Hand-over after the visit to the home-therapy distributor.

They supply a large home-care chain and face yearly price talks. They want a robotic glove that closes and opens a stroke patient's weak right hand, with a small table unit to drive it and a light glove for the sound left hand, so that its grip can command the weak one (mirror training). Volume is 20,000 sets a year. Our cost should stay under 45 euro a set.

**The hand**
- Size L, about 190 mm long and 90 to 105 mm wide.
- A stiff finger resists with about 0.1 N m at each joint.
- The hand must close round a light ball of 0.1 kg, which takes up to 55 degrees a joint.
- They also want a full fist: 70, 90 and 60 degrees at the three joints of the index, middle and ring fingers. Thumb and little finger may follow more coarsely.
- The hand must then be drawn straight again.
- Closing takes 5 seconds at most.
- Therapists want to leave out single fingers.

**Wear and use**
- Powered glove under 200 g, whole set under 750 g.
- Table unit within 140 x 125 x 65 mm, without its connection to the hand. The hand works up to 0.8 m away.
- Nothing may tie the two hands together.
- Two hours between charges, from the chain's own USB-C adapter (5 V, 2 A).
- Used indoors, next to the skin, for some 300,000 closings.
- If the wearer stops it or the power fails, the hand must go slack.

**Our side**
We mould plastics and sew. The tooling money allows at most two sizes of any moulded part that repeats from finger to finger. The sewing room has flat-bed machines, which can't reach inside a closed finger.

**Design reasoning**

## What a stiff hand asks
At the end of a fist each joint needs 0.1 N m. The ball weighs 1 N. If one finger carries it alone at 90 mm from the knuckle, it adds 0.09 N m, so the glove needs 0.19 N m at 55 degrees. The 200 g limit keeps motors off the hand.

## Air, not cords
Cords from the table unit are the obvious rival. At 8 mm from a joint's middle, 0.1 N m takes a 12.5 N pull. A cord can't push, so opening needs a second set: ten cords, with their winches, at a price of 45 euro.

Air needs one thin hose. A bellows on the back of each joint lengthens under pressure and curls the finger, because the cloth strip under it holds the blocks at its ends together. Vacuum shortens it and draws the finger straight. There are fourteen: three each on thumb, index, middle and ring finger, and two on the little finger.

## Sizing for the worst joint
The worst joints are the middle ones of the index, middle and ring fingers, at 90 degrees. This is the sum for the long bellows of the last two; the index finger's is in the check below.
- **Push:** folds 17 mm across, with 8.6 mm necks, have a mean area of 125 mm². At 1.2 bar that gives 15.0 N.
- **Folds:** they are 1.3 mm each past their rest, and at an estimated 3.9 N/mm take back 5.2 N.
- **Lever:** the chain runs 18.5 mm over the wearer's joint, so 9.8 N x 18.5 mm = 181 N mm.
- **Strip:** stretching the cloth costs about 67 N mm.

That leaves 0.11 N m. Folds of 13 mm would give 10.6 N and leave at most about 0.03 N m, so they lose. The chains' roots stand 23 mm or more apart, which leaves about 6 mm between 17 mm folds.

Each bellows has twelve folds with a 0.4 mm wall, in TPE-V (EPDM rubber in polypropylene). It is heat-set to rest at 36 mm, or at 32 mm on the index finger, near the middle of its stroke, so that neither end strains the folds more than it must. On the thumb it rests at 20 mm, so that a limp thumb stays nearly straight.

## Two sizes, and a stop against vacuum
Tooling allows two sizes. Drawn shut, the short bellows is 16 mm long (thumb and index) and the long one 19 mm. Polypropylene fittings are welded into their necks. Each fitting runs on as a guide into the folds, to hold them against bowing. The two guides in a bellows meet when the joint is 8 or 12 degrees past straight, and vacuum can draw the finger no further.

A fitting's flange stands between two cheeks of a nylon base, which takes the bellows' push. An ABS block snaps over it. All nineteen bases are alike, and so are the fourteen blocks and the five tip blocks.

## One air line with five taps
Switching each finger electrically would take at least five more solenoid valves. At 0.9 W each they add up to 4.5 W to the unit's 6 W, which cuts the time on a 14.8 Wh battery from 2.5 to 1.4 hours, and the price won't carry them. So one line feeds every chain, and a bought three-way stopcock on each finger lets the therapist leave it out by a quarter turn. Shut, it opens the finger's tube to the room, because a two-way one would trap the air and hold the finger where it is. A distributor in a box on the wrist splits the hose into five tubes of 6 x 4 mm.

This has two costs. The folds of a left-out finger draw it toward their rest, so a limp one stands half bent, at up to 53 degrees of travel a joint (17 mm / 18.5 mm). And with all taps open thumb and index finger get in each other's way, so for a fist the thumb's tap is shut. Bent alike, their pads would meet after about 14 degrees of travel a joint. But the thumb's folds rest shorter, so the index finger runs ahead: limp and without pressure it stands at 50 degrees of travel a joint (16 mm / 18.5 mm), the thumb at 12. Where they meet has to be tested.

## Pump, valves and letting go
All strokes together add 45 cm³. Shut bellows and a 1 m hose hold up to 44 cm³ more. At 2.2 bar absolute that is 196 cm³ of free air. A bought diaphragm pump of 5 l/min (83 cm³/s) needs 2.4 s for it, and longer as its flow falls with pressure. It reaches +150 and -85 kPa. A relief valve opens at 140 kPa.

Two solenoid valves swap glove and room at the pump's ports. A third is open without current, so cutting the 6 V rail lets pressure and vacuum out of the glove. The start and pause key has its own latch on that rail and works whatever the controller does.

Two 18650 cells give 3.7 V x 4 Ah = 14.8 Wh. The pump's motor lies in a foam sleeve, and its case between foam pads. The main board sits over the battery on a flame-retardant cover. The hose plug is a quarter-turn bayonet with an O-ring.

## The sound hand
A pod in the palm of the left glove holds a grip switch, a coin cell and a 433 MHz transmitter, so no lead joins the hands. The transmitter is powered only while it sends.

## What moulds and dies ask of the shapes
At 20,000 sets a year steel moulds pay for the ABS, nylon, acetal and polypropylene parts. Blocks are drawn from their open sides, with a slide for the neck slot. The distributor parts through its passages. The bellows are blown between sliding fold plates. Their even wall depends on how the parison is programmed, which the first mould trials must settle.

The glove is 2 mm neoprene. Flat pieces are cut on steel-rule dies, which are cheap enough for each finger to have its own knuckle strip. Hand back, palm band and pockets are hot-formed.

## Sewing first, chains last
Flat-bed machines can't sew inside a finger, so the bare block bases are tacked to open cloth. Only then are pockets, sleeves and wrist band closed under them. Each chain is welded, heat-set and leak-tested on its own, pushed into its bases one flange after another, and capped with blocks.

In the unit, battery and cover go in first, then pump and valves as one piped set, then the main board. The display's lead is 110 mm long, so the top shell can stand beside the tub while it is plugged in. Four screws under the feet open the case. The hose twists off, and the grip pod slides out of its sleeve for a new cell.

## Check against the brief
- **Stiff finger round the ball:** missed until the loops named below keep the long bellows from bowing. Unbowed, it leaves 0.20 N m at 55 degrees on paper, against 0.19, which then has to be tested.
- **Full fist:** missed at the 90-degree joints. The sum above gives 0.11 N m there, but it takes the chain as unbowed. With bowing I estimate that a stiff finger stalls near 70 degrees and a limp one near 83. Cloth loops on the strips, through which the chains are threaded, must hold down these bellows and those over the knuckles, which bear the ball, at mid-length. The reach they give has to be tested, and so have their rubbing on the folds and their room between the knuckles. Still to be worked out are their path past the hand straps there, and how the chains get through them, since these are now pushed into their bases from above. The thumb misses the fist altogether while its tap is shut, and the brief lets it follow more coarsely, but not stay out. Its feed needs a throttle or valve that closes it after the fingers, which isn't worked out yet.
- **Drawn straight:** to be tested, because the folds' stiffness is an estimate. With a rest of 36 mm a bellows, a stiff thumb or index finger would have only about 0.09 N m left near straight at the pump's full vacuum (10.6 N less 5.7 N for the folds, x 18.5 mm), against the 0.1 N m that is asked. So the index finger's chain is heat-set to rest at 32 mm a bellows: the folds then take 4.4 N, and 6.2 N x 18.5 mm leaves 0.11 N m. It costs that finger's 90-degree joint about 0.02 N m and leaves 0.11 there (9.9 N x 18.5 mm, less 75 N mm for the strip), about as little as on the middle and ring fingers. The thumb's still shorter rest, named below, leaves it 0.19 N m near straight (10.1 N x 18.5 mm).
- **Closing in 5 s:** to be tested; 2.4 s at the pump's free flow.
- **Single fingers left out:** open. Five taps cut them off from the air, but a limp one then stands half bent. The distributor has yet to say whether therapists can work with that; if not, the folds must be softer, so that they can be set to rest shorter.
- **Hand slack on a stop or power failure:** met for the air, not shown for the folds. The third valve lets go of the fingers with open taps, and a left-out finger's tube is open to the room at its own tap. But near straight the folds still bend each finger with up to 4.4 N x 18.5 mm = 0.08 N m a joint. Whether that counts as slack is a question for the buyer too, and it bears on the same folds. Half-stretched folds would spring a limp thumb into the way of a fist, so the thumb's chain is heat-set to rest at 20 mm a bellows, 4 mm from shut: 4 mm / 18.5 mm is 12 degrees of travel a joint. That leaves the thumb 0.14 N m at 50 degrees (10.2 N x 18.5 mm, less 44 N mm for the strip), enough to close but not to carry the ball alone. Whether thumb and fingers clear each other when either is slack has to be tested.
- **Hand size:** met for the length, since the glove runs 215 mm from its wrist edge to the middle fingertip. It is about 100 mm wide inside at the knuckles. The cloth has to stretch for 105, to be tested.
- **Next to the skin:** to be tested on the chosen cloth.
- **Powered glove under 200 g:** met by estimate, 170 g.
- **Set under 750 g:** met by estimate, 660 g.
- **Table unit:** met, 125 x 112 x 58 mm against 140 x 125 x 65 mm.
- **Reach of 0.8 m:** met, with a 1 m hose.
- **No tie between the hands:** met. The radio's range is to be tested.
- **Two hours a charge:** to be tested. At an average of 6 W it is 14.8 Wh / 6 W = 2.5 h, but a closing stroke draws 2.5 A x 3.7 V = 9.3 W, so it depends on the pauses between strokes.
- **USB-C, 5 V 2 A:** met, since the charger takes 0.8 A. Charging pauses while the pump runs.
- **300,000 closings:** to be tested. With bowing the outer folds may strain by up to about 20%, and this is the design's weakest point. The brushed pump runs at least 300,000 x 2.4 s = 200 h for closing alone, and opens the hand as often; its maker has to confirm that life.
- **Two sizes of moulded finger parts:** met. Bellows, blocks and each kind of fitting come in two, bases in one.
- **Flat-bed sewing:** met for the block bases, which are tacked to open cloth. Closing pockets and sleeves along their edges is to be tested.
- **45 euro:** not costed. One pump and one valve pair for all fingers, hand taps, shared blocks and bought standard parts serve it. Parts, sewing and assembly have to be costed before release.

The model below still lacks the loops. I won't release it without them.

design.py (build123d, millimetres) builds the pieces and their assembly, and ends with product, the parts list, where each made piece names the folder of its shop programs. Its other words: bodies: what moves as one, the first standing still; joins: how the copies of a body hold; joints: a tree, each at 0 in the pose drawn; holds_by: the pair that keeps a setting, or hand, or load; stops: copies that meet at the end of a range; cables: drawn only; order: each copy with the way it comes from, and how far; show: about six seconds of the product at work; stands: false if it is held, hung or bolted down; beside: lies by the product; flexes: a piece that bends as the hinge; slings: cloth or cord fast to two bodies; limbs: a latch, tab or flap that bends as part of its piece; yearly: how many are made in a year; spec: the ratings, loads, sizes and flows of such a product; drives: what moves each axis; tools: tool points with their payload. Part 1 of 3:

FILE: design.py
"""Pneumatic hand rehabilitation glove, right hand, with its pump unit and the control glove for mirror training."""

import functools
import math

from build123d import *


DRAFT = 1
LOW = (Align.CENTER, Align.CENTER, Align.MIN)

# Cloth: neoprene faced with jersey (orange) or with loop pile (black)
CLOTH, KNIT = 2, 1.5  # the control glove's stalls are of the thinner knit
SINK = 0.3  # how far a seam draws a hard piece into the cloth
SEAM_LEAN = 3  # two shaped panels meet this far from their widest lines
THREAD_W, THREAD_T, STITCH, ZIGZAG, SEAM_IN = 0.9, 0.3, 1.2, 2.2, 0.8

# Powered glove: x toward the fingers, y toward the thumb, z out of the back of the hand
HAND = Location((-120, 33, 214), (90, -22, 43))
WRIST_X, KNUCKLE_X, PALM_X, SIDE_SEAM_Z = -88, 7, -26, -20
BACK_ROWS = [(-92, -37, 33, 0, 2.8), (-66, -39, 37, 0, 2.8), (-40, -47, 45, 0, 2.8), (-15, -51, 50, -0.5, 4.2), (15, -53, 53, -4, 6)]  # x, y0, y1, crown, fullness; flat over the knuckles, so that the chains stand upright
PALM_ROWS = [(-92, -37, 33, -46, 3), (-66, -39, 37, -49, 3.2), (-44, -45, 42, -52, 3.5), (-22, -53, 48, -55, 3.8)]
# The palm band is sewn on at the thumb's side and the wrist band at the other: the hand is laid in, and they close over it by hook and loop
PALM_EDGE_Y = -24
PALM_SEAM_Y = (-22, 32)
BAND_X, BAND_Y, BAND_W, BAND_HEADING, BAND_ROLL, BAND_R = -56, 12, 48, 12, 1, 10
BAND_ENDS, BAND_ROOTS, BAND_BENDS = (7, -13), (87.5, 81), [(14, -20, 88), (47, -78, 14)]  # along its front and rear edge
BAND_TAB, BAND_TAB_AT, HEM = (14, 26), (6.5, 7), 3

# Chains: length and backward bend of the two sizes of bellows, drawn shut by vacuum
BELLOWS = {"short": (16, 8), "long": (19, 12)}
BELLOWS_GRADE = "TPE-V elastomer (EPDM rubber in PP), blow grade, 40 Shore D"
FOLDS, FOLD_D, SKIN = 12, 17, 0.4
FOLD_GAPS = {"short": 0.3, "long": 0.4}
RESTS = {"thumb": 20, "index": 32, "middle": 36, "ring": 36, "little": 36}  # half an hour on a rack at 100 C sets each bellows of a finger to rest at this length
NECK_D, NECK_L, BEAD_D, BEAD_L, BEADS = 8.6, 7.5, 10, 1.4, (1.6, 4.4)
NECK_BORE = NECK_D - 2 * SKIN
BLOCK_L, BLOCK_W, BLOCK_H, BLOCK_WALL, BLOCK_ROOF, TIP_TOP = 17, 15, 18.5, 1.4, 1.8, 11
CHAIN_Z = 9.5  # the chain's axis over the cloth
BEND_Z = -CLOTH / 2  # the strip bends between two blocks, over the wearer's joint: one fixed axis for a bend
FOOT_H, PLATE_H, CATCH, PLAY = 1.1, 2.6, 0.7, 0.1  # block base and its snap
SEW_HOLE, SEW_X, SEW_Y = 1.4, 4.7, 5.7  # the bare base is tacked to the flat cloth through these
KEY_W, KEY_IN = 3, 1.4  # keys the tip block's nose into its base
FLANGE_D, FLANGE_L, CHEEK_T, SPIGOT_L, SPIGOT_D, SPIGOT_BORE, SPIGOT_RIDGE = 10.4, 2, 1.4, 6.5, NECK_BORE + PLAY / 2, 3, 0.3
GUIDE_D, GUIDE_END_D, GUIDE_TIP_D = 6.4, 5.6, 4.6  # each spigot runs on into the folds
STRIP_W, TIP_W, TIP_L = 27, 30, 19
POCKETS = {"finger": (35, 19, 13.5), "thumb": (56, 31, 7)}  # length, depth at the mouth and at the nose
THUMB_SEAM_Z = -9  # the seam along each side of the thumb's pocket starts this deep at its mouth, and rises to its nose
LOOP_L, LOOP_DEPTH, LOOP_R = 23, 19, 9  # the sleeve that carries a finger's pocket on to the last middle block
WEB, WEB_L, WEB_WS, WEB_NOTCH = Location((28, 28, -2.8), (8, -5, 2.3)), 29, (3, 9.5), 6  # between index and middle finger

# Finger: bellows, the root's place (x, y; on the thumb x, z), heading, and each joint's bend from straight
FINGERS = {
    "thumb": ("short", -36, -36, -9, (50, 50, 50)),
    "index": ("short", 0, 39, 8, (70, 90, 60)),
    "middle": ("long", 0, 15, -4, (70, 90, 60)),
    "ring": ("long", 2, -17, -5, (70, 90, 60)),
    "little": ("long", 11, -40, -19, (80, 80)),
}
KNUCKLES = {"index": (8, -14), "middle": (8, -10), "ring": (0, -5), "little": (-8, 0)}  # heading and roll of each knuckle's axis, along the arch of the hand: the fingers close side by side

# Strap: hook end (x, y), heading, width; the run over the hand, the curl between the fingers, the slant across the palm and the last turn
STRAPS = {
    "wide": (-25, 42, 23, 24, 58, 146, 77, 38),
    "middle": (-17, -1, -5, 17, 64, 146, 84, 39),
    "little": (-31, -25, -6, 17, 70, 143, 79, 45),
}
STRAP_EDGES = {  # beside the root blocks, at the curl, under the knuckles and across the palm: drawn narrow where the blocks push the cloth aside
    "wide": ((-2, 14), (-10, 14), (-7, 8), (-23, -9)),
    "middle": ((-6.5, 6), (-6, 6), (-7.5, 0.5), (-5, 7.5)),
    "little": ((-5, 4), (-5.5, 2.5), (-9.5, -0.5), (-7.5, 3)),
}
STRAP_TWIST, STRAP_PIVOT, STRAP_FLARE = {"wide": 16, "middle": 0, "little": -5}, 3, (21, 38, 18)
STRAP_R, TAB_T, TAB_L, TAB_IN, STRAP_WAIST = 6, 1, 24, 4, (13, 19)

# Air line: tube 6 x 4 on barbs
TUBE_D, TUBE_BORE, BARB_D, BARB_RIDGE, BARB_L, BARB_BORE = 6, 4, 4.2, 4.7, 7, 2.4
COCK_D, COCK_UNDER, COCK_OVER, COCK_PLUG_D, HANDLE_L, HANDLE_W, HANDLE_T, HUB_D = 10.5, 6, 8, 7.5, 31, 5.5, 4.5, 13
COCK_VENT = 1.2  # the side port, through which a left-out finger's tube is open to the room
COCKS = {  # place; heading, rise and roll of each hand valve
    "thumb": ((-69, 48, -30), (-2, -8, -100)),
    "index": ((-30, 31, 9), (24, -2, -35)),
    "middle": ((-29, 11, 10), (16, 1, -6)),
    "ring": ((-27, -13, 10), (-8, 0, 28)),
    "little": ((-16, -33, 10), (-13, -13, 36)),
}
THUMB_LOOP, LABEL_SEAT = [(-124, 40, -4), (-100, 53, -24)], 6
LABEL_L, LABEL_W, LABEL_T = 22, 13, 0.25

# Manifold box on the wrist
BOX = Location((-68, -3, -SINK), (0, 0, 2))
BOX_L, BOX_W, BOX_WRIST_W, BOX_FINGER_W, BOX_H, BOX_SPLIT, BOX_WALL = 43, 88, 78, 72, 18, 9.5, 1.8
BOX_FRAME, BOX_FIELD = 2.5, 0.4
BOX_CROWN = [(-18.5, 17.5, 35, 5), (-17.5, 13, 31, 2)]  # x0, x1, half width and corner at the foot and the top of the bevelled flat inside the frame
OUTLETS, INLET_Y = {"index": 27, "middle": 9, "ring": -9, "little": -27}, 27
PIPE_L, PIPE_D, PIPE_BORE, PIPE_RIB_Y = 70, 10.7, 7.6, 18
HOOK_Y, HOOK_W, HOOK_T, HOOK_Z, HOOK_BARB, RELEASE_W = 18, 9, 0.9, 3.2, 0.45, 3

# Pump unit: the keys and the hose are on the wearer's side, +y
UNIT_W, UNIT_D, UNIT_H, CORNER, SPLIT_Z, WALL = 125, 112, 58, 29, 31, 2
BOTTOM_Z, TUB_LEAN, SHELL_LEAN, LIP_H = 2.5, 4.5, 2.7, 1.5
FLOOR_Z = BOTTOM_Z + WALL
PANEL_IN, PANEL_T = 6.5, 1.5
DECK_Z = UNIT_H - PANEL_T - WALL
VENT_X, VENT_PITCH, VENTS, VENT_W, VENT_TOP = 26.5, 4, 7, 1.7, 17
KEY_Y, KEY_PITCH, KEY_D, POWER_KEY_D, KEY_LINE, ENGRAVED = 26, 16.5, 11.5, 13, 0.6, 0.3
KEYS = [(k * KEY_PITCH, KEY_Y) for k in range(-2, 3)]
POSTS = [(sx * 43, sy * 40.5) for sx in (-1, 1) for sy in (-1, 1)]
POST_Z, POST_D, BOSS_D, PILOT, CLEAR, HEAD_ROOM = 23, 9, 6, 2.3, 3.2, 6  # for 2.9 screws
SMALL_BOSS_D, SMALL_PILOT, SMALL_CLEAR = 4.8, 1.75, 2.4  # for 2.2 screws
FOOT_D, FOOT_T = 10, 3

# Pump, valves and battery
AXIS_Z, MOTOR_Y, MOTOR_D, MOTOR_L, CASE_X, CASE_L, CASE_H, CASE_Y = 22, -19, 27.5, 32, -32, 22, 28, (-33, 20)
SLEEVE_X, SLEEVE_W, FOAM, SEAT_R = -18, 16, 2, 15.15
CLAMP_W, CLAMP_SPAN, CLAMP_FOOT = 9, 42, 2.5
VALVE_Y, VALVE_HEAD, VALVE_L, VALVE_W, VALVE_H = 12, 8, 13, 15, 14
VALVE_END, COIL_D, TERMINAL_Y = VALVE_HEAD / 2 + VALVE_L, 11.4, 10
VALVE_ZS = (AXIS_Z - VALVE_H / 2, AXIS_Z + VALVE_H / 2)
BRIDGE_X, BRIDGE_SPAN, PAD_SQUEEZED, RIB_T = 12.5, 27, 1.4, 1
END_STOP_YS, END_STOP_Z, END_STOP_W = (-10, MOTOR_Y + CLAMP_SPAN / 2), 15, 7  # padded ribs behind and before the pump's case
RELEASE_X, RELEASE_Z, RELEASE_L, RELEASE_SIDE, NOZZLE_L = -20, 14.5, 16, 12, 6  # the valve that opens the glove to the room without current
CELL_D, PACK_X, PACK_L, BAY_L = 18.5, 37.5, 69, 71  # a foam pad at its far end lets the bay take packs 68 to 70 long
PACK_Y, PACK_LEAD_X, PACK_LEAD_Z, PACK_LEAD_D = (PACK_L - BAY_L) / 2, 51.2, 17, 1.6  # three leads of AWG 22 leave the outer cell's end, beside the bay's rib
BAY_RIBS = {-1: (30, 46.5), 1: (30, 52)}  # from and to in x, at the leads' end and at the far end
COVER_Z, COVER_T, COVER_HALF, COVER_RIB_H, COVER_RIB_Y = FLOOR_Z + CELL_D + PAD_SQUEEZED, 1.6, BAY_L / 2 + 1.5, 2.8, 18
CLAMP_BOSSES = [(SLEEVE_X, MOTOR_Y + s * CLAMP_SPAN / 2) for s in (-1, 1)] + [(BRIDGE_X, VALVE_Y + s * BRIDGE_SPAN / 2) for s in (-1, 1)]

# Air socket and hose plug: a bayonet of a quarter turn. The plug and the relief valve seal on O-rings to ISO 3601, squeezed by a fifth
PORT_Z, PORT_D, PORT_NECK_D, PORT_BORE = 37.5, 12, 7.6, 3.4  # the hole in the shell is notched to pass the plug's lugs
SOCKET_Y, SOCKET_D, SOCKET_BORE, SOCKET_TOP, SOCKET_MOUTH, SENSE_Z, SENSE_D, SENSE_X = 38, 8, 4, 46, 15, 41, 3.2, 10
RING_BORE, PLUG_CORD, RELIEF_CORD = 4, 1.5, 1
GLAND, GROOVE, LAND = 0.8, 1.4, 0.6  # the depth and length of an O-ring's room, in cords, and the rim before its groove
GROOVE_D, SEAT_DEPTH, LEAD_IN, RELIEF_D = RING_BORE + 0.2, 3, 0.4, 7
SEAT_D, RELIEF_SEAT_D = GROOVE_D + 2 * GLAND * PLUG_CORD, GROOVE_D + 2 * GLAND * RELIEF_CORD
COLLAR_D = GROOVE_D + 2 * PLUG_CORD + 0.3  # guides the plug in a mouth through which its O-ring passes untouched
LUG_R, LUG_W, LUG_T, BAYONET_LIP, DETENT = 4.9, 2.4, 2.4, 1.5, 0.3
PLUG_NOSE, PLUG_LUGS, PLUG_NECK, PLUG_GRIP, WING_SPAN = 0.4, 4.5, 12, 10, 20
PLUG_IN = SOCKET_MOUTH - BAYONET_LIP - PLAY / 2 - LUG_T - PLUG_LUGS  # from the socket's column to the plug's nose
SOCKET_KEY, SENSE_TUBE_D, SENSE_TUBE_BORE = 2, 5, 2.5
HOSE_WAY = [(0, 140, 42), (-8, 190, 14), (-20, 218, 4), (-104, 220, 4), (-130, 160, 34), (-172, 66, 98)]  # 1 m long, drawn without the slack that hangs behind the table

# Boards
BOARD_T, MAIN_X, MAIN_HALF = 1.6, (21, 59), 33
MAIN_Z = COVER_Z + COVER_T + COVER_RIB_H  # the sockets' pins end 1 over the battery's cover
MAIN_SCREWS, EAR_W = [(25, -39), (25, 39)], 9
BOSSES, PILOT_DEPTH = [(p, AXIS_Z) for p in CLAMP_BOSSES] + [(p, COVER_Z) for p in MAIN_SCREWS], 9
USB_W, USB_H, USB_X, USB_Z = 13, 7.6, 61, MAIN_Z + BOARD_T + 1.6  # opening for the grip of a USB-C plug, 12.35 x 6.5
HOLD_X, HOLD_Y = 57, 8.5  # two ribs of the shell hold the board down beside the USB-C socket
SENSOR_AT = (27, 26)
AERIAL_D, AERIAL_L, AERIAL_WIRE, AERIAL_LEG, AERIAL_PAD = 4, 17, 0.5, 3.2, 2  # helices that are sold tuned to 433.92 MHz
AERIALS = {"Receiver": (56, 19), "Sender": (6.8, 4)}  # where each is soldered in
SOCKETS = {  # ways, place, turn
    "Battery": (3, (50, -27), 0), "Pump": (2, (26.5, -27), 0), "Inlet valve": (2, (24.5, -4), 90), "Outlet valve": (2, (24.5, 8), 90),
    "Release valve": (2, (24.5, -11.2), 90), "Main": (6, (48.5, 28), 0),
}
JST = {"PH": (2, 1.9, 4.5, 6, 7.8, 2), "VH": (3.96, -0.1, 8.5, 10.9, 16.5, 10)}  # pitch, length over the ways, depth, height, height with its plug, amperes
SERIES, LOOM_Z = {2: "PH", 3: "VH", 6: "PH"}, 45
PIN_ROW, VH_HOLE = 0.55, 1.7  # the pins of a JST socket stand this far off its middle
SPARE_LEAD_Y = -17  # the display's lead is folded here; 110 long, it lets the top shell stand beside the tub
DISPLAY_X, DISPLAY_Y, DISPLAY_SOCKET = 43.5, (-39, 34), (29, 17)
DISPLAY_SCREWS = [(sx * 40, y) for sx in (-1, 1) for y in (-26, 12)]
MASK_W, MASK_Y, MASK_T, MASK_RIM, MASK_PEGS, PEG_D = 72, (-37, 13), 3, 2, [(31, -30), (-31, 6)], 2
DISPLAY_Z = DECK_Z - MASK_T - BOARD_T
SPRING_D, SPRING_WIRE, SPRING_FITTED, SPRING_FREE = 9, 0.4, MASK_T + WALL, 8

# Display, as the wearer reads it: middle, length, width and turn of each lit window
DIGIT_Y, SEGMENT_W = -19, 1.4
SEGMENTS = [(0, -6, 4.6, 0), (-4, -3, 4, 90), (-4, 3, 4, 90), (0, 6, 4.6, 0), (4, 3, 4, 90), (4, -3, 4, 90), (0, 0, 4.6, 0)]
ARC_R, ARC_Y, ARC_STEP = 60, 8, 5.4
WINDOWS = [
    *[(digit + x, DIGIT_Y + y, length, SEGMENT_W, turn) for digit in (19, 7.5, -7.5, -19) for x, y, length, turn in SEGMENTS],
    *[(0, DIGIT_Y + y, 2.4, 1.6, 90) for y in (-3, 3)],
    *[(x, -31, 4, 2, 90) for x in (-14, -17.5, -21)],
    *[(-31, DIGIT_Y + y, 3.5, 3, 90) for y in (-4, 4)],
    *[(x, -5, 6.5, 5, 0) for x in (-12.5, 0, 12.5)],
    *[(ARC_R * math.sin(math.radians(k * ARC_STEP)), ARC_Y - ARC_R * (1 - math.cos(math.radians(k * ARC_STEP))), 4.4, 2.4, -k * ARC_STEP) for k in range(-4, 5)],
]

# Control glove, on its little finger's side: x toward the fingers, y toward the thumb, z out of the palm.
MITT = Location((149, 116, 39.2), (0, 0, -61)) * Rot(0, -3, 0) * Rot(95, 0, 0)
MITT_L, SLIT_L, SLIT_Y = 88, 44, (-6, 10)  # the cuff opens along a slit in the back, under the strap
MITT_ROWS = [(-4, -31, 30, 22, 22), (18, -35, 37, 22, 22), (45, -41, 46, 21, 21), (70, -43, 48, 17, 19), (92, -44, 48, 13, 14)]  # x, y0, y1, palm, back
THUMB_ROWS = [(4, 39, 19, 27, 19), (14, 41, 23, 24.5, 17), (24, 44, 28, 21.5, 14.6), (34, 47, 32, 19, 12.4)]  # height, middle and half sizes of the ball of the thumb
THUMB_TOP, THUMB_D, THUMB_L, THUMB_LEAN, THUMB_WAY, BALL_SEAM_Z = 31, 26, 27, 48, 46, 22.5
STALL_D, STALL_L, STALL_LEAN, STALL_ROLL, STALL_PITCH = 22, 22, 30, 358, 22
BREATHER_D = 3  # the least hole that a steel-rule die punches
STALL_BREATHERS = (2, 9, 16)  # a row along the back of each finger stall
OPENING_X, OPENING_L, OPENING_W, OPENING_RIM = 58, 20, 36, 22  # the oval in the back, beyond the cuff's slit
BINDING_W, BINDING_T, SLEEVE_HEM = 5, 1, 1.4
MITT_STRAP_X, MITT_STRAP_Y, MITT_STRAP_SLANT, MITT_STRAP_W, MITT_STRAP_L = 22, 18, -8, 28, 42
MITT_STRAP_BEND, MITT_TAB = (0, -15, 80), (12, 18)
POD = Location((75.5, -3, 15.6), (0, 10, 0))
POD_W, POD_L, POD_H, POD_SPLIT, POD_WALL, POD_ROUND, POD_SCREW_Y = 23, 58, 13, 5, 1.5, 4, 22
SENDER_W, SENDER_L, SENDER_Z, SENDER_T, KEY_H, KEY_GAP = 18, 53, 4, 1, 3.8, 0.2
TONGUE_W, TONGUE_Y, TONGUE_GAP, TONGUE_TRAVEL, LEG_T, LEG_L = 12, (-16, 6), 1, 0.8, 1.2, 3
CUSHION_D, CUSHION_T, CUSHION_Z = 5, 2, SENDER_Z + SENDER_T + KEY_H + KEY_GAP


def contour(corners):
    """A face through corners (x, y), or (x, y, radius) where one is rounded."""
    spots, ends, edges = [Vector(*c[:2]) for c in corners], [], []
    for k, (here, corner) in enumerate(zip(spots, corners)):
        back, on = (spots[k - 1] - here).normalized(), (spots[(k + 1) % len(spots)] - here).normalized()
        if len(corner) < 3 or not corner[2]:
            ends.append((here, None, here))
            continue
        half, r = math.radians(back.get_angle(on)) / 2, corner[2]
        ends.append((here + back * (r / math.tan(half)), here + (back + on).normalized() * (r / math.sin(half) - r), here + on * (r / math.tan(half))))
    for before, (start, middle, end) in zip(ends[-1:] + ends, ends):
        if (start - before[2]).length > 1e-6:
            edges.append(Edge.make_line(before[2], start))
        if middle is not None:
            edges.append(Edge.make_three_point_arc(start, middle, end))
    face = Face(Wire(edges))
    return face if face.normal_at().Z > 0 else -face


def both_sides(half):
    """The corners of one side and their mirror image in y."""
    return half + [(x, -y, *r) for x, y, *r in reversed(half) if y]


def oblong(x0, x1, y0, y1, r=0):
    return [(x0, y0, r), (x1, y0, r), (x1, y1, r), (x0, y1, r)]


def brick(x0, x1, y0, y1, z0, z1):
    return Solid.make_box(x1 - x0, y1 - y0, z1 - z0, Plane((x0, y0, z0)))


def turned(corners):
    """A round body about X through (x, radius)."""
    return Solid.revolve(contour(corners), 360, Axis.X)


def peg(d, z0, z1, draft=DRAFT / 2):
    """A round that is d across at its free end z1, and grows by its draft toward z0."""
    grown = d / 2 + abs(z1 - z0) * math.tan(math.radians(draft))
    return Solid.revolve(Plane.XZ * contour([(0, z0), (grown, z0), (d / 2, z1), (0, z1)]), 360, Axis.Z)


def barb(x, length=BARB_L, d=BARB_D, ridge=BARB_RIDGE):
    """The outline of a hose barb that starts at x."""
    return [(x, d / 2), (x + length - 3.5, d / 2), (x + length - 3.5, ridge / 2), (x + length, d / 2 - 0.1)]


def point(place, x=0, y=0, z=0):
    return (place * Pos(x, y, z)).position


def way(place, x=0, y=0, z=0):
    return point(place, x, y, z) - place.position


def allowance(angle, radius, thickness=CLOTH):
    return math.radians(abs(angle)) * (radius + thickness / 2)


def roll_hub(x, angle, radius, thickness):
    return Pos(x, 0, radius if angle > 0 else -radius - thickness)


def past_bends(bends, thickness=CLOTH):
    """Where the flat beyond these bends comes to lie."""
    place = Location()
    for x, angle, radius in bends:
        hub = roll_hub(x, angle, radius, thickness)
        place = place * hub * Rot(0, -angle, 0) * hub.inverse() * Pos(-allowance(angle, radius, thickness), 0, 0)
    return place


def rolled(blank, bends, thickness=CLOTH):
    """Cloth with its face at z = 0, rolled across x. Each bend is (where it starts, angle, inner radius); a positive angle turns up."""
    flat, start = contour(blank), -500
    with BuildPart() as cloth:
        for k, (x, angle, radius) in enumerate([*bends, (500, 0, 0)]):
            place = past_bends(bends[:k], thickness)
            extrude(place * (flat & contour(oblong(start, x, -500, 500))).face(), thickness, dir=way(place, z=-1))
            if angle:
                start = x + allowance(angle, radius, thickness)
                span = (flat & contour(oblong(x, start, -500, 500))).bounding_box()
                across = Plane.YZ.offset(x) * contour(oblong(span.min.Y, span.max.Y, -thickness, 0))
                revolve(place * across, Axis(point(place * roll_hub(x, angle, radius, thickness)), way(place, y=-angle)), abs(angle))
    return cloth.part


def oval(a, b, fullness):
    """A closed section with half sizes a and b: fullness 2 is an ellipse, 4 a cushion."""
    turns = [math.radians(15 * k) for k in range(24)]
    reach = [(abs(math.cos(t)) ** fullness + abs(math.sin(t)) ** fullness) ** (-1 / fullness) for t in turns]
    spots = [Vector(a * r * math.sin(t), -b * r * math.cos(t)) for t, r in zip(turns, reach)]
    return Face(Wire([Edge.make_spline(spots, periodic=True, parameters=list(range(25)))]))


def last(rows, middle, less=0):
    """The form of a hand through rows (x, y0, y1, crown, fullness), widest at z = middle, less a skin."""
    with BuildPart() as form:
        loft([Plane.YZ.offset(x) * (Pos((y0 + y1) / 2, middle) * Rot(0, 0, 0 if crown > middle else 180) * oval((y1 - y0) / 2 - less, abs(crown - middle) - less, fullness)) for x, y0, y1, crown, fullness in rows])
    return form.part


def tubing(start, end, corners=(), d=TUBE_D, bore=TUBE_BORE, straight=0):
    """A tube from one barb to another, in arcs round its corners. A barb is (its root, the way it points, how far the tube runs straight)."""
    (a, out, first), (b, back, final) = [(Vector(p), Vector(w).normalized(), s) for p, w, s in (start, end)]
    leave, arrive, corners = a + out * first, b + back * final, [Vector(c) for c in corners]
    runs = [5, 5]
    for _ in range(30):
        spots = [leave + out * runs[0], *corners, arrive + back * runs[1]]
        runs = [min(0.49 * (p - q).length, 4 * d) for p, q in (spots[:2], spots[-2:])]
    spots, here = [a, *spots, b], a
    with BuildPart() as tube:
        for k, (before, corner, after) in enumerate(zip(spots, spots[1:], spots[2:])):
            along, on = (corner - before).normalized(), (after - corner).normalized()
            turn = along.get_angle(on)
            if turn < 0.1:
                continue
            run = runs[0] if k == 0 else runs[1] if after == b else 0.49 * min((corner - before).length, (after - corner).length) - straight / 2
            ring = Plane(here, z_dir=along) * Face(Wire.make_circle(d / 2), [Wire.make_circle(bore / 2)])
            extrude(ring, (corner - here).length - run)
            hub = corner + (on - along).normalized() * (run / math.sin(math.radians(turn / 2)))
            revolve(ring.translate(corner - along * run - here), Axis(hub, along.cross(on)), turn)
            here = corner + on * run
        extrude(Plane(here, z_dir=b - here) * Face(Wire.make_circle(d / 2), [Wire.make_circle(bore / 2)]), (b - here).length)
    return tube.part


def zigzag(path):
    """The outline of a zigzag seam on the left of a path."""
    count = round(path.length / STITCH)
    marks = [(path.position_at(k / count), path.tangent_at(k / count).rotate(Axis.Z, 90), SEAM_IN + ZIGZAG * (k % 2)) for k in range(count + 1)]
    return contour([tuple(p + inward * (depth + side))[:2] for side, order in ((0, 1), (THREAD_W, -1)) for p, inward, depth in marks[::order]])


# Where things lie on the hand


@functools.cache
def back_last(less=0):
    return last(BACK_ROWS, SIDE_SEAM_Z - SEAM_LEAN, less)


@functools.cache
def palm_last(less=0):
    return last(PALM_ROWS, SIDE_SEAM_Z + SEAM_LEAN, less)


def lying_on(form, origin, toward, along):
    """A place on a form's skin, where a line from origin meets it, with x as near to along as the skin allows."""
    skin = max(form.faces(), key=lambda f: f.area)
    spot, normal = min(skin.find_intersection_points(Axis(origin, toward)), key=lambda hit: (hit[0] - Vector(origin)).length)
    return Plane(spot - normal * SINK, Vector(along) - normal * normal.dot(Vector(along)), normal).location


def on_back(x, y, heading):
    return lying_on(back_last(), (x, y, 50), (0, 0, -1), way(Rot(0, 0, heading), x=1))


@functools.cache
def blocks(finger):
    """The place of each block of a chain, from the root to the tip."""
    size, x, across, heading, joints = FINGERS[finger]
    length, angle = BELLOWS[size]
    places = [lying_on(palm_last(), (x, 100, across), (0, -1, 0), way(Rot(0, -heading, 0), x=1)) if finger == "thumb" else on_back(x, across, heading)]
    for _ in joints:
        places.append(places[-1] * Pos((BLOCK_L + length) / 2, 0, CHAIN_Z) * Rot(0, -angle, 0) * Pos((BLOCK_L + length) / 2, 0, -CHAIN_Z))
    return places


def hinge_axis(finger, k):
    """The limp strip follows the wearer's knuckle, however the finger is spread. The other joints bend across their own finger."""
    if k or finger not in KNUCKLES:
        return way(HAND * blocks(finger)[k], y=1)
    heading, roll = KNUCKLES[finger]
    return way(HAND * Rot(0, 0, heading) * Rot(roll, 0, 0), y=1)


def chain_radius(size):
    length, angle = BELLOWS[size]
    return length / 2 / math.tan(math.radians(angle / 2))


def cock(finger):
    place, (heading, rise, roll) = COCKS[finger]
    return Pos(place) * Rot(0, 0, heading) * Rot(0, -rise, 0) * Rot(roll, 0, 0)


def strap_place(name):
    twist = STRAP_TWIST[name]
    edge = Pos(0, -math.copysign(STRAP_PIVOT, twist))
    return on_back(*STRAPS[name][:3]) * edge * Rot(twist, 0, 0) * edge.inverse() * Pos(0, 0, TAB_T + CLOTH)


def tab_places(name):
    """Both ends of a strap: on the back of the hand, and on the palm."""
    blank, bends = strap_cut(name)
    end = max(corner[0] for corner in blank) - STRAPS[name][3] / 2
    return [strap_place(name), strap_place(name) * past_bends(bends) * Location((end, 0, 0), (0, 0, 180))]


# Cloth of the powered glove


def make_hand_back():
    with BuildPart() as panel:
        add(back_last())
        add(back_last(CLOTH), mode=Mode.SUBTRACT)
        add(brick(WRIST_X, KNUCKLE_X, -100, 100, SIDE_SEAM_Z, 50), mode=Mode.INTERSECT)
    return panel.part


def make_palm_band():
    with BuildPart() as panel:
        add(palm_last())
        add(palm_last(CLOTH), mode=Mode.SUBTRACT)
        add(brick(WRIST_X, PALM_X, PALM_EDGE_Y, 100, -100, SIDE_SEAM_Z), mode=Mode.INTERSECT)
    return panel.part


def make_palm_seam():
    """The hem along the palm band's front edge, from the ball of the thumb to where the wrist band covers it."""
    with BuildPart() as seam:
        add(brick(PALM_X - HEM - THREAD_W / 2, PALM_X - HEM, *PALM_SEAM_Y, -100, SIDE_SEAM_Z))
        add(palm_last(-THREAD_T), mode=Mode.INTERSECT)
        add(palm_last(), mode=Mode.SUBTRACT)
    return seam.part


def wrist_band_cut(inset=0):
    half, corner = BAND_W / 2 - inset, BAND_R - inset
    return [(BAND_ENDS[0] + inset * 1.5, -half, corner), (BAND_ROOTS[0], -half), (BAND_ROOTS[1], half), (BAND_ENDS[1] + inset * 1.5, half, corner)], BAND_BENDS


def make_wrist_band():
    return rolled(*wrist_band_cut())


def make_band_seam():
    start, angle, radius = BAND_BENDS[0]
    with BuildPart() as seam:
        with BuildSketch():
            add(contour(wrist_band_cut(HEM)[0]))
            add(contour(wrist_band_cut(HEM + THREAD_W / 2)[0]), mode=Mode.SUBTRACT)
        extrude(amount=20, both=True)
        layer = rolled(oblong(min(BAND_ENDS), BAND_BENDS[1][0], -BAND_W, BAND_W), [(start, angle, radius + CLOTH)], THREAD_T)
        add(Pos(0, 0, THREAD_T) * layer, mode=Mode.INTERSECT)
    return seam.part


def patch_cut(length, width):
    """The hook tape under the free end of a band."""
    return oblong(-length / 2, length / 2, -width / 2, width / 2, 3), []


def make_patch(size):
    return rolled(*patch_cut(*size), TAB_T)


def strip_bend(size):
    return BLOCK_L / 2, BELLOWS[size][1], chain_radius(size) + CHAIN_Z


def strip_length(size):
    """From the middle of one block to the middle of the next."""
    return BLOCK_L + allowance(*strip_bend(size)[1:])


def knuckle_strip_cut(finger):
    """A finger's strip is cut in one length a joint, and the lengths meet under the blocks"""
    size, half = FINGERS[finger][0], STRIP_W / 2
    root, edge = blocks(finger)[0], PALM_X if finger == "thumb" else KNUCKLE_X
    starts = [min((edge - point(root, 0, y, -CLOTH / 2).X) / way(root, x=1).X, BLOCK_L / 2 - 0.5) for y in (-half, half)]
    return [(starts[0], -half), (strip_length(size), -half), (strip_length(size), half), (starts[1], half)], [strip_bend(size)]


def make_knuckle_strip(finger):
    return rolled(*knuckle_strip_cut(finger))


def middle_strip_cut(size):
    return oblong(0, strip_length(size), -STRIP_W / 2, STRIP_W / 2), [strip_bend(size)]


def make_middle_strip(size):
    return rolled(*middle_strip_cut(size))


def tip_strip_cut(size):
    return both_sides([(0, STRIP_W / 2), (BLOCK_L / 2 - 1, TIP_W / 2), (strip_length(size) + TIP_L, TIP_W / 2, TIP_W / 2)]), [strip_bend(size)]


def make_tip_strip(size):
    return rolled(*tip_strip_cut(size))


def seam_layer(size):
    """The layer on a strip's face in which its thread lies."""
    start, angle, radius = strip_bend(size)
    return Pos(0, 0, THREAD_T) * rolled(oblong(-5, 90, -20, 20), [(start, angle, radius - THREAD_T)], THREAD_T)


def make_tip_seam(size):
    length, angle = BELLOWS[size]
    corner, half = (BLOCK_L + length) / 2, TIP_W / 2
    end = corner + (strip_length(size) + TIP_L - corner) * math.cos(math.radians(angle))
    with BuildPart() as seam:
        with BuildLine() as path:
            Polyline((-1, -STRIP_W / 2), (BLOCK_L / 2 - 1, -half), (end - half, -half))
            ThreePointArc((end - half, -half), (end, 0), (end - half, half))
            Polyline((end - half, half), (BLOCK_L / 2 - 1, half), (-1, STRIP_W / 2))
        extrude(zigzag(path.wire()), 20, both=True)
        add(seam_layer(size), mode=Mode.INTERSECT)
    return seam.part


def make_side_seams(size):
    end, half = strip_length(size) - 2, STRIP_W / 2
    with BuildPart() as seams:
        for path in (Edge.make_line((-1, -half), (end, -half)), Edge.make_line((end, half), (-1, half))):
            extrude(zigzag(path), 20, both=True)
        add(seam_layer(size), mode=Mode.INTERSECT)
    return seams.part


def make_knuckle_seam():
    """The seam runs on down the outer edge of the little finger, and is tacked to the back of the hand."""
    size, (x, y) = FINGERS["little"][0], knuckle_strip_cut("little")[0][0]
    with BuildPart() as seam:
        extrude(zigzag(Edge.make_line((x - 1, y), (strip_length(size) - 2, y))), 20, both=True)
        add(seam_layer(size), mode=Mode.INTERSECT)
        add(Pos(x - 1, y + SEAM_IN + THREAD_W / 2) * peg(THREAD_W / 2, SINK - 2 * CLOTH, THREAD_T, 0))
    return seam.part


def pocket_last(length, depth, nose, less=0):
    """The form of a fingertip, which ends at the strip's round end."""
    half, rows = TIP_W / 2, []
    for k in range(13):
        run = (length + 3 - half + half * math.radians(80)) * (1 - k / 12)
        turn = max(math.radians(80) - run / half, 0)
        x = TIP_L - half + (half - less) * math.sin(turn) - max(run - half * math.radians(80), 0)
        deep = nose + (depth + CLOTH - nose) * (TIP_L - x) / length
        rows.append((x, (half - less) * math.cos(turn), (deep - less * 1.1) * math.cos(turn)))
    with BuildPart() as form:
        loft([Plane.YZ.offset(x) * (Rot(0, 0, 180) * oval(a, b, 2.2)) for x, a, b in rows])
    return form.part


def make_pocket(name):
    with BuildPart() as pocket:
        add(pocket_last(*POCKETS[name]))
        add(pocket_last(*POCKETS[name], CLOTH), mode=Mode.SUBTRACT)
        add(brick(TIP_L - POCKETS[name][0], TIP_L + 5, -50, 50, -50, -CLOTH), mode=Mode.INTERSECT)
    return pocket.part


def make_thumb_seam():
    path = Edge.make_line((TIP_L - 4, -CLOTH), (TIP_L - POCKETS["thumb"][0] + 1, THUMB_SEAM_Z))
    with BuildPart() as seam:
        extrude(Plane.XZ * zigzag(path), TIP_W, both=True)
        add(pocket_last(*POCKETS["thumb"], -THREAD_T), mode=Mode.INTERSECT)
        add(pocket_last(*POCKETS["thumb"]), mode=Mode.SUBTRACT)
    return seam.part


def finger_sleeve_cut():
    """A U that hangs from both edges of a strip."""
    leg, corner = LOOP_DEPTH - LOOP_R + SINK, allowance(90, LOOP_R)
    second = leg + corner + STRIP_W - 2 * (LOOP_R + CLOTH)
    return oblong(0, second + corner + leg, 0, LOOP_L), [(leg, -90, LOOP_R), (second, -90, LOOP_R)]


def make_finger_sleeve():
    return rolled(*finger_sleeve_cut())


def sleeve_place(size):
    start = strip_length(size) + TIP_L - POCKETS["finger"][0] - LOOP_L
    return Location((start, 0, SINK - CLOTH), (0, -BELLOWS[size][1] / 7, 0)) * Plane((0, -STRIP_W / 2, 0), (0, 0, -1), (0, -1, 0)).location


def knuckle_web_cut():
    return both_sides([(0, WEB_WS[0] / 2), (WEB_L, WEB_WS[1] / 2), (WEB_L, WEB_WS[1] / 2 - 1), (WEB_L - WEB_NOTCH, 0, 2)]), []


def make_knuckle_web():
    return rolled(*knuckle_web_cut())


def make_web_seam():
    """Carries the edge seam round the web, from one finger to the next."""
    x, half = WEB_L - WEB_NOTCH + 1, (WEB_WS[1] - THREAD_W) / 2
    with BuildPart() as seam:
        extrude(zigzag(Edge.make_line((x, -half), (x, half))), THREAD_T)
    return seam.part


def strap_cut(name):
    width, run, curl, slant, turn = STRAPS[name][3:]
    half, under = width / 2, run + allowance(curl, STRAP_R)
    second = under + slant
    end = second + allowance(turn, STRAP_R) + TAB_L + TAB_IN
    edges = [
        [(-half, y, half), (STRAP_WAIST[0], y), (STRAP_WAIST[1], waist), (run - 1, web), (under + 1, web), (under + STRAP_FLARE[0], knuckle, 10), (under + STRAP_FLARE[1], palm, 10), (second - STRAP_FLARE[2], palm, 10), (second - 1, y), (end, y, half)]
        for y, waist, web, knuckle, palm in zip((-half, half), *STRAP_EDGES[name])
    ]
    return edges[0] + edges[1][::-1], [(run, -curl, STRAP_R), (second, -turn, STRAP_R)]


def make_strap(name):
    return rolled(*strap_cut(name))


def hook_tab_cut(name):
    half = STRAPS[name][3] / 2 - TAB_IN / 2
    return oblong(-half, TAB_L - half, -half, half, half), []


def make_hook_tab(name):
    return rolled(*hook_tab_cut(name), TAB_T)


def make_tab_seam(name):
    half, length = STRAPS[name][3] / 2, TAB_L - TAB_IN / 2
    with BuildPart() as seam:
        with BuildSketch():
            with Locations(((TAB_L + TAB_IN) / 2 - half, 0)):
                SlotOverall(length, half)
                SlotOverall(length - THREAD_W, half - THREAD_W, mode=Mode.SUBTRACT)
        extrude(amount=THREAD_T)
    return seam.part


# Chains


def bellows_ring(size, s):
    """The place of the ring that lies s along a bellows, from the face of the block behind it."""
    length, angle = BELLOWS[size]
    inside, radius = min(max(s, 0), length), chain_radius(size)
    return Pos(0, 0, radius) * Rot(0, -angle * inside / length, 0) * Pos(s - inside, 0, -radius)


def neck_outline(skin, past):
    """A neck with its beads as (along, radius), less a skin, and run on past its end."""
    neck = [(-NECK_L - past, NECK_D / 2 - skin)]
    for bead in reversed(BEADS):
        middle, half = -bead - BEAD_L / 2, BEAD_L / 2 - skin / 2
        neck += [(middle - half, NECK_D / 2 - skin), (middle, BEAD_D / 2 - skin * 1.3), (middle + half, NECK_D / 2 - skin)]
    return neck


def fold_roots(size):
    """Where the first root lies along a shut bellows, and the pitch."""
    return (PLAY - FOLD_GAPS[size]) / 2, (BELLOWS[size][0] - PLAY + FOLD_GAPS[size]) / FOLDS


def bellows_form(size, inner=False, past=0):
    """The folds are round at root and crest, and reach down to the neck, so that their flanks are as long as can be."""
    length = BELLOWS[size][0]
    (start, pitch), skin = fold_roots(size), SKIN * inner
    root, crest = FOLD_GAPS[size] / 2, (pitch - FOLD_GAPS[size]) / 2
    neck = neck_outline(skin, past)
    quarter = [(math.sin(math.radians(turn)), math.cos(math.radians(turn))) for turn in (0, 45, 90)]
    flank = [((root + skin) * sin, NECK_D / 2 + root - (root + skin) * cos) for sin, cos in quarter]
    flank += [(pitch / 2 - (crest - skin) * cos, FOLD_D / 2 - crest + (crest - skin) * sin) for sin, cos in quarter]
    fold = flank + [(pitch - s, r) for s, r in flank[-2:0:-1]]
    rings = [*neck, *[(start + k * pitch + s, r) for k in range(FOLDS) for s, r in fold], (length - start, NECK_D / 2 - skin), *[(length - s, r) for s, r in reversed(neck)]]
    with BuildPart() as form:
        loft([bellows_ring(size, s) * Face(Wire.make_circle(r, Plane.YZ)) for s, r in rings], ruled=True)
    return form.part


def make_bellows(size):
    """Shut, as it leaves its mould and as vacuum draws it."""
    with BuildPart() as bellows:
        add(bellows_form(size))
        add(bellows_form(size, inner=True, past=1), mode=Mode.SUBTRACT)
        split(bisect_by=Plane.YZ.offset(point(bellows_ring(size, BELLOWS[size][0] + NECK_L), z=NECK_D / 2 + PLAY).X), keep=Keep.BOTTOM)
    return bellows.part


def make_block_base():
    """A fitting's flange is pushed down between two cheeks, which take the chain's push and pull off the block's snap."""
    inside = BLOCK_L / 2 - BLOCK_WALL - PLAY
    with BuildPart() as base:
        Box(2 * (inside - CATCH), BLOCK_W, FOOT_H, align=LOW)
        with Locations((0, 0, FOOT_H)):
            Box(2 * inside, BLOCK_W, PLATE_H - FOOT_H, align=LOW)
        chamfer(base.edges().group_by(Axis.Z)[-1].filter_by(Axis.Y), 0.5)
        with BuildSketch(Plane.XY.offset(PLATE_H)):
            with GridLocations(FLANGE_L + PLAY + CHEEK_T, 0, 2, 1):
                Rectangle(CHEEK_T, FLANGE_D + 2)
        extrude(amount=CHAIN_Z - PLATE_H - 1, taper=DRAFT / 2)
        chamfer(base.edges().group_by(Axis.Z)[-1].filter_by(Axis.Y).sort_by(Axis.X)[1:3], LEAD_IN)
        with Locations(Location((0, 0, CHAIN_Z), (0, 90, 0))):
            Cylinder(NECK_D / 2 + PLAY, BLOCK_L, mode=Mode.SUBTRACT)
        with GridLocations(2 * SEW_X, 2 * SEW_Y, 2, 2):
            Cylinder(SEW_HOLE / 2, 3 * PLATE_H, mode=Mode.SUBTRACT)
        with GridLocations(2 * inside, 0, 2, 1):
            Box(2 * KEY_IN, KEY_W + 2 * PLAY, 3 * PLATE_H, mode=Mode.SUBTRACT)
    return base.part


def neck_slot(x0, x1):
    half = NECK_D / 2 + PLAY / 2
    return Solid.extrude(Plane.YZ.offset(x0) * contour([(-half - 0.5, -5), (half + 0.5, -5), (half, CHAIN_Z + half, half - 0.2), (-half, CHAIN_Z + half, half - 0.2)]), (x1 - x0, 0, 0))


def make_block(tip=False):
    """A cap, open at both sides, that straddles the necks and snaps under its base."""
    out, inner, under = BLOCK_L / 2, BLOCK_L / 2 - BLOCK_WALL, BLOCK_H - BLOCK_ROOF
    top = TIP_TOP - out if tip else out
    catch = [(inner, FOOT_H - 0.05), (inner - CATCH, FOOT_H - 0.05), (inner - CATCH, FOOT_H - 0.45), (inner - 0.2, SINK)]
    knee, inner_knee = ([(out, PLATE_H + 0.3)], [(inner, PLATE_H)]) if tip else ([], [])
    ceiling = top - BLOCK_WALL + (0.55 if tip else 0)
    with BuildPart() as block:
        side = contour([(out, SINK), *knee, (top, BLOCK_H, 0.7), (-out, BLOCK_H, 0.7), (-out, SINK), *[(-x, z) for x, z in reversed(catch)], (-inner, under, 0.5), (ceiling, under, 0.5), *inner_knee, *catch])
        extrude(Plane.XZ * side, BLOCK_W / 2, both=True, taper=DRAFT / 2 + 0.1)
        extrude(Plane.YZ * contour([(-BLOCK_W / 2, -5), (BLOCK_W / 2, -5), (BLOCK_W / 2, BLOCK_H + 0.05, 1.2), (-BLOCK_W / 2, BLOCK_H + 0.05, 1.2)]), BLOCK_L, both=True, mode=Mode.INTERSECT)
        add(neck_slot(-BLOCK_L, -out / 2 if tip else BLOCK_L), mode=Mode.SUBTRACT)
        if tip:
            extrude(Plane.XZ * contour([(inner + 0.2, SINK), (inner + 0.2, PLATE_H), (inner - KEY_IN, PLATE_H), (inner - KEY_IN, SINK + 0.4), (inner - KEY_IN + 0.4, SINK)]), KEY_W / 2, both=True)
    return block.part


def guide_reach(size):
    """From a flange's middle to the tip of its guide. The two guides in a bellows meet at its backward bend, and vacuum draws the finger no further."""
    length, angle = BELLOWS[size]
    return round((BLOCK_L + length - GUIDE_TIP_D * math.tan(math.radians(angle / 2))) / 2 - 0.02, 2)


def spigot(size):
    """The outline from a flange's rim over the spigot, to which a neck is welded, to the tip of the guide that keeps the folds from bowing out."""
    face, r, tip = FLANGE_L / 2, SPIGOT_D / 2, guide_reach(size)
    bead, end = face + NECK_L - BEADS[0] - BEAD_L / 2, face + SPIGOT_L
    ridge = [(bead - SPIGOT_RIDGE, r), (bead, r + SPIGOT_RIDGE), (bead + SPIGOT_RIDGE, r)]
    guide = [(end + 1, GUIDE_D / 2), (tip - 1.5, GUIDE_END_D / 2), (tip, GUIDE_TIP_D / 2), (tip, SPIGOT_BORE / 2 + 0.2)]
    return [(face, FLANGE_D / 2), (face, r), *ridge, (end, r - 0.4), *guide]


def flange_foot():
    """Stands between the base's cheeks, so that the chain keeps its bend upright."""
    with BuildPart() as foot:
        with BuildSketch():
            Rectangle(FLANGE_L - 2 * PLAY, NECK_D)
        extrude(amount=PLATE_H - CHAIN_Z, taper=DRAFT / 2)
        Cylinder(SPIGOT_D / 2, 2 * FLANGE_L, rotation=(0, 90, 0), mode=Mode.SUBTRACT)
    return foot.part


def backward(outline):
    return [(-x, r) for x, r in reversed(outline)]


def make_nipple(size):
    with BuildPart() as nipple:
        revolve(contour([*spigot(size), (0, SPIGOT_BORE / 2), *backward(spigot(size))]), Axis.X)
        add(flange_foot())
    return nipple.part


def make_inlet_barb(size):
    tail = barb(FLANGE_L / 2)
    with BuildPart() as inlet:
        revolve(contour([*spigot(size), (FLANGE_L / 2, SPIGOT_BORE / 2), (FLANGE_L / 2, BARB_BORE / 2 - 0.1), (-tail[-1][0], BARB_BORE / 2), *backward(tail), (-FLANGE_L / 2, FLANGE_D / 2)]), Axis.X)
        add(flange_foot())
    return inlet.part


def make_end_plug(size):
    with BuildPart() as plug:
        revolve(contour([*backward(spigot(size)), (FLANGE_L / 2, FLANGE_D / 2, 0.4), (FLANGE_L / 2, 0), (-FLANGE_L / 2, 0), (-FLANGE_L / 2, SPIGOT_BORE / 2)]), Axis.X)
        add(flange_foot())
    return plug.part


# Hand valves and tubes


def make_cock_body():
    with BuildPart() as body:
        with Locations((0, 0, -COCK_UNDER)):
            Cylinder(COCK_D / 2, COCK_UNDER + COCK_OVER, align=LOW)
            Cylinder(COCK_D / 2 + 0.6, 1.2, align=LOW)
        revolve(contour([*backward(barb(COCK_D / 2)), *barb(COCK_D / 2), (COCK_D / 2 + BARB_L, 0), (-COCK_D / 2 - BARB_L, 0)]), Axis.X)
        Cylinder(BARB_BORE / 2, 40, rotation=(0, 90, 0), mode=Mode.SUBTRACT)
        Cylinder(COCK_VENT / 2, COCK_D, rotation=(-90, 0, 0), align=LOW, mode=Mode.SUBTRACT)
        Cylinder(COCK_PLUG_D / 2, 40, mode=Mode.SUBTRACT)
    return body.part

def make_cock_handle():
    with BuildPart() as handle:
        with BuildSketch(Plane.XY.offset(COCK_OVER + 0.2)) as wings:
            SlotOverall(HANDLE_L, HANDLE_W)
            Circle(HUB_D / 2)
            fillet([v for v in wings.vertices() if 1 < abs(v.X) < HUB_D / 2 and abs(v.Y) > 1], 4)
        extrude(amount=HANDLE_T)
        fillet(handle.edges().group_by(Axis.Z)[-1], 0.8)
        with Locations((0, 0, -COCK_UNDER - 0.2)):
            Cylinder(COCK_PLUG_D / 2, COCK_UNDER + COCK_OVER + 1, align=LOW)
            Cylinder(COCK_PLUG_D / 2 + 0.8, 1, align=(Align.CENTER, Align.CENTER, Align.MAX))
        with Locations((0, 0, COCK_OVER - 3)):
            Cylinder(COCK_PLUG_D / 2 - 1, 20, align=LOW, mode=Mode.SUBTRACT)
        Cylinder(BARB_BORE / 2, 20, rotation=(0, 90, 0), mode=Mode.SUBTRACT)
        # The third way: a quarter turn brings it to the finger's barb, and the through bore to the side port
        Cylinder(BARB_BORE / 2, COCK_PLUG_D, rotation=(90, 0, 0), align=LOW, mode=Mode.SUBTRACT)
    return handle.part


def cock_barb(finger, side):
    return point(cock(finger), side * (COCK_D / 2 + 0.5)), way(cock(finger), side), BARB_L - 0.5


def box_barb(y, side):
    return point(BOX, side * (PIPE_D / 2 + 0.5), y, BOX_SPLIT), way(BOX, side), (BOX_L - PIPE_D) / 2 - 1


def make_feed_tube(finger):
    if finger != "thumb":
        return tubing(box_barb(OUTLETS[finger], 1), cock_barb(finger, -1))
    return tubing(box_barb(INLET_Y, -1), cock_barb(finger, -1), THUMB_LOOP, straight=LABEL_SEAT)


def make_finger_tube(finger):
    root = blocks(finger)[0]
    return tubing(cock_barb(finger, 1), (point(root, -FLANGE_L / 2, 0, CHAIN_Z), way(root, -1), BARB_L))


def label_cut():
    half = LABEL_L / 2
    wrap = allowance(70, TUBE_D / 2, LABEL_T) / 2
    return both_sides([(-LABEL_W / 2, half / 2, 5), (-wrap - 0.3, half, 0), (wrap + 0.3, half, 0), (LABEL_W / 2, half / 2, 5)]), [(-wrap, -70, TUBE_D / 2)]


def make_label():
    return rolled(*label_cut(), LABEL_T)


def label_place():
    a, b = map(Vector, THUMB_LOOP)
    across = (b - a).cross(Vector(0, 0, 1))
    return Plane((a + b) / 2, across, across.cross(b - a)).location * Rot(0, -35, 0) * Pos(-label_cut()[1][0][0], 0, TUBE_D / 2 + LABEL_T)


def make_hose():
    root, out, straight = box_barb(-INLET_Y, -1)
    return tubing((point(HAND, *root), way(HAND, *out), straight), ((0, SOCKET_Y + PLUG_IN + PLUG_NECK + PLUG_GRIP, PORT_Z), (0, 1, 0), BARB_L + 5), HOSE_WAY[::-1])


# Manifold


def box_plan(inset=0):
    return contour(both_sides([(-BOX_L / 2 + inset, BOX_WRIST_W / 2 - inset * 0.8, 6 - inset), (-1, BOX_W / 2 - inset * 1.05, 20 - inset), (BOX_L / 2 - inset, BOX_FINGER_W / 2 - inset * 0.7, 8 - inset)]))


def box_half(z, inset=0):
    """The body that runs from the manifold's split to the height z."""
    with BuildPart() as half:
        loft([Pos(0, 0, BOX_SPLIT) * box_plan(inset), Pos(0, 0, z) * box_plan(inset + abs(z - BOX_SPLIT) * math.tan(math.radians(DRAFT)))], ruled=True)
    return half.part


def box_ways():
    """The room that the distributor and its six tubes take."""
    tubes = [Pos(0, y, BOX_SPLIT) * Rot(0, 0, turn) * turned(oblong(PIPE_D, BOX_L, 0, TUBE_D / 2 + 0.2)) for turn, ys in ((0, OUTLETS.values()), (180, (-INLET_Y, INLET_Y))) for y in ys]
    return [*tubes, Pos(0, 0, BOX_SPLIT) * Rot(0, 0, 90) * turned(oblong(-PIPE_L / 2, PIPE_L / 2, 0, PIPE_D / 2))]


def hook_places():
    return [Rot(0, 0, turn) * Pos(BOX_L / 2 - BOX_WALL, y, 0) for turn in (0, 180) for y in (-HOOK_Y, HOOK_Y)]


def hook_windows():
    """A ledge for each of the lid's hooks, with a slot to the outside through which a blade pushes it back."""
    top = HOOK_Z + 0.05
    return [place * (brick(-HOOK_T - 0.8, 0.7, -HOOK_W / 2 - 0.3, HOOK_W / 2 + 0.3, -1, top) + brick(0, 2 * BOX_WALL, -RELEASE_W / 2, RELEASE_W / 2, -1, top)) for place in hook_places()]


def make_manifold_base():
    with BuildPart() as base:
        add(box_half(0))
        fillet(base.edges().group_by(Axis.Z)[0], 0.8)
        add(box_half(BOX_WALL, BOX_WALL), mode=Mode.SUBTRACT)
        with BuildSketch(Plane.XY.offset(BOX_WALL)):
            with GridLocations(0, 2 * PIPE_RIB_Y, 1, 2):
                Rectangle(PIPE_D + 4, 1.4)
        extrude(amount=BOX_SPLIT - BOX_WALL, taper=DRAFT)
        add(box_ways() + hook_windows(), mode=Mode.SUBTRACT)
        with GridLocations(BOX_L / 2, 2 * SEW_Y, 2, 2):
            Cylinder(SEW_HOLE / 2, 3 * BOX_WALL, mode=Mode.SUBTRACT)
    return base.part


def make_manifold_lid():
    ceiling, face = BOX_H - BOX_WALL - BOX_FIELD, -0.15
    hook = contour([(face - HOOK_T - 0.3, ceiling), (face - HOOK_T, HOOK_Z - 2.2), (face - 0.1, HOOK_Z - 2.2), (face + HOOK_BARB, HOOK_Z - 0.8), (face + HOOK_BARB, HOOK_Z), (face, HOOK_Z), (face, BOX_SPLIT), (0.5, BOX_SPLIT), (0.5, ceiling)])
    with BuildPart() as lid:
        add(box_half(BOX_H))
        fillet(lid.edges().group_by(Axis.Z)[-1], 1.2)
        extrude(Pos(0, 0, BOX_H) * box_plan(BOX_FRAME), BOX_FIELD, dir=(0, 0, -1), mode=Mode.SUBTRACT)
        loft([Pos(0, 0, z) * contour(oblong(x0, x1, -half, half, corner)) for (x0, x1, half, corner), z in zip(BOX_CROWN, (BOX_H - BOX_FIELD, BOX_H))], ruled=True)
        add(box_half(ceiling, BOX_WALL), mode=Mode.SUBTRACT)
        with BuildSketch(Plane.XY.offset(ceiling)):
            with GridLocations(0, 2 * PIPE_RIB_Y, 1, 2):
                Rectangle(PIPE_D + 4, 1.2)
        extrude(amount=BOX_SPLIT - ceiling, taper=DRAFT / 2)
        with BuildPart(mode=Mode.PRIVATE) as arm:
            extrude(Plane.XZ * hook, HOOK_W, both=True)
            extrude(Pos(0, 0, ceiling) * contour(oblong(-5, 5, -HOOK_W / 2, HOOK_W / 2)), ceiling, dir=(0, 0, -1), taper=DRAFT, mode=Mode.INTERSECT)
        add([place * arm.part for place in hook_places()])
        add(box_ways(), mode=Mode.SUBTRACT)
    return lid.part


def distributor_barbs():
    return [Pos(0, y) for y in OUTLETS.values()], [Pos(0, y) * Rot(0, 0, 180) for y in (-INLET_Y, INLET_Y)]


def distributor_core(side):
    seat = PIPE_L / 2 - SPIGOT_L
    return Rot(0, 0, 90 * side) * turned([(0, 0), (0, PIPE_BORE / 2 - 0.3), (seat, PIPE_BORE / 2), (PIPE_L, PIPE_BORE / 2), (PIPE_L, 0)])


def barb_core(reach, length=50):
    return turned([(0, 0), (0, BARB_BORE / 2 - 0.15), (reach, BARB_BORE / 2), (length, BARB_BORE / 2), (length, 0)])


def make_distributor():
    tail, places = barb(PIPE_D / 2 + 0.5), sum(distributor_barbs(), [])
    with BuildPart() as comb:
        Cylinder(PIPE_D / 2, PIPE_L, rotation=(90, 0, 0))
        add([place * turned([(0, 0), (0, BARB_D / 2), *tail[1:], (tail[-1][0], 0)]) for place in places])
        add([distributor_core(side) for side in (-1, 1)], mode=Mode.SUBTRACT)
        add([place * barb_core(tail[-1][0], BOX_L) for place in places], mode=Mode.SUBTRACT)
    return comb.part


def make_distributor_plug():
    face, r = FLANGE_L / 2, PIPE_BORE / 2 - 0.03
    with BuildPart() as plug:
        revolve(contour([(face, 0), (face, PIPE_D / 2), (-face, PIPE_D / 2), (-face, r), (-face - 4, r), (-face - 4.5, r - 0.4), (-face - 4.5, r - 1.3), (-face / 2, r - 1.4), (-face / 2, 0)]), Axis.X)
    return plug.part


# Pump unit: case


def case_body(side):
    """A body with the unit's plan. Its side is given as (distance in from the split's outline, z, radius)."""
    x, y = UNIT_W / 2 - CORNER, UNIT_D / 2 - CORNER
    low, high = side[0][1], side[-1][1]
    section = Plane.XZ * contour([(0, low), *[(CORNER - inset, *rest) for inset, *rest in side], (0, high)])
    with BuildPart() as body:
        for turn, (u, v) in zip((0, 90, 180, 270), ((x, y), (y, x)) * 2):
            place = Rot(0, 0, turn) * Pos(u, v)
            revolve(place * section, Axis(place.position, (0, 0, 1)), 90)
            extrude(place * section, 2 * v, dir=way(place, y=-1))
        add(brick(-x, x, -y, y, low, high))
    return body.part


@functools.cache
def tub_room():
    return case_body([(TUB_LEAN + WALL - 0.3, FLOOR_Z, 1), (WALL + 1, 18, 150), (WALL, SPLIT_Z), (WALL, SPLIT_Z + LIP_H + 1)])


@functools.cache
def shell_room():
    return case_body([(1, SPLIT_Z - 1), (1, SPLIT_Z + LIP_H + 0.2), (WALL + 0.1, SPLIT_Z + LIP_H + 0.2), (WALL + 0.7, 44, 150), (SHELL_LEAN + WALL - 0.3, DECK_Z, 1)])


def vents():
    slots = [s * VENT_X + (k - (VENTS - 1) / 2) * VENT_PITCH for s in (-1, 1) for k in range(VENTS)]
    return [Solid.extrude(Plane.XZ.offset(UNIT_D / 2 - 10) * contour(oblong(x - VENT_W / 2, x + VENT_W / 2, FLOOR_Z + 0.1, VENT_TOP, 0.7)), (0, -20, 0)) for x in slots]


def screw_wells():
    """The wells of the four case screws, with the seats of the feet that hide them."""
    return [Pos(p) * shape for p in POSTS for shape in (peg(HEAD_ROOM, 0, POST_Z - WALL), peg(FOOT_D + 0.4, 0, FOOT_T), peg(CLEAR, POST_Z - WALL - 1, POST_Z + 1, 0))]


def boss_cores():
    """The tall bosses are cored from below, up to the floor of their pilot holes."""
    return [Pos(p) * peg(PILOT + 0.9, 0, top - PILOT_DEPTH - 1.5) for p, top in BOSSES]


def usb_notch():
    sill = USB_Z - USB_H / 2
    notch = contour([(-USB_W / 2, sill, 1), (USB_W / 2, sill, 1), (USB_W / 2 + 0.3, SPLIT_Z + 5), (-USB_W / 2 - 0.3, SPLIT_Z + 5)])
    return Solid.extrude(Plane.YZ.offset(UNIT_W / 2 - 5) * notch, (10, 0, 0))


def usb_arch():
    top = USB_Z + USB_H / 2
    arch = contour([(-USB_W / 2 - 0.3, SPLIT_Z - 1), (USB_W / 2 + 0.3, SPLIT_Z - 1), (USB_W / 2, top, 1), (-USB_W / 2, top, 1)])
    return Solid.extrude(Plane.YZ.offset(UNIT_W / 2 - 5) * arch, (10, 0, 0))
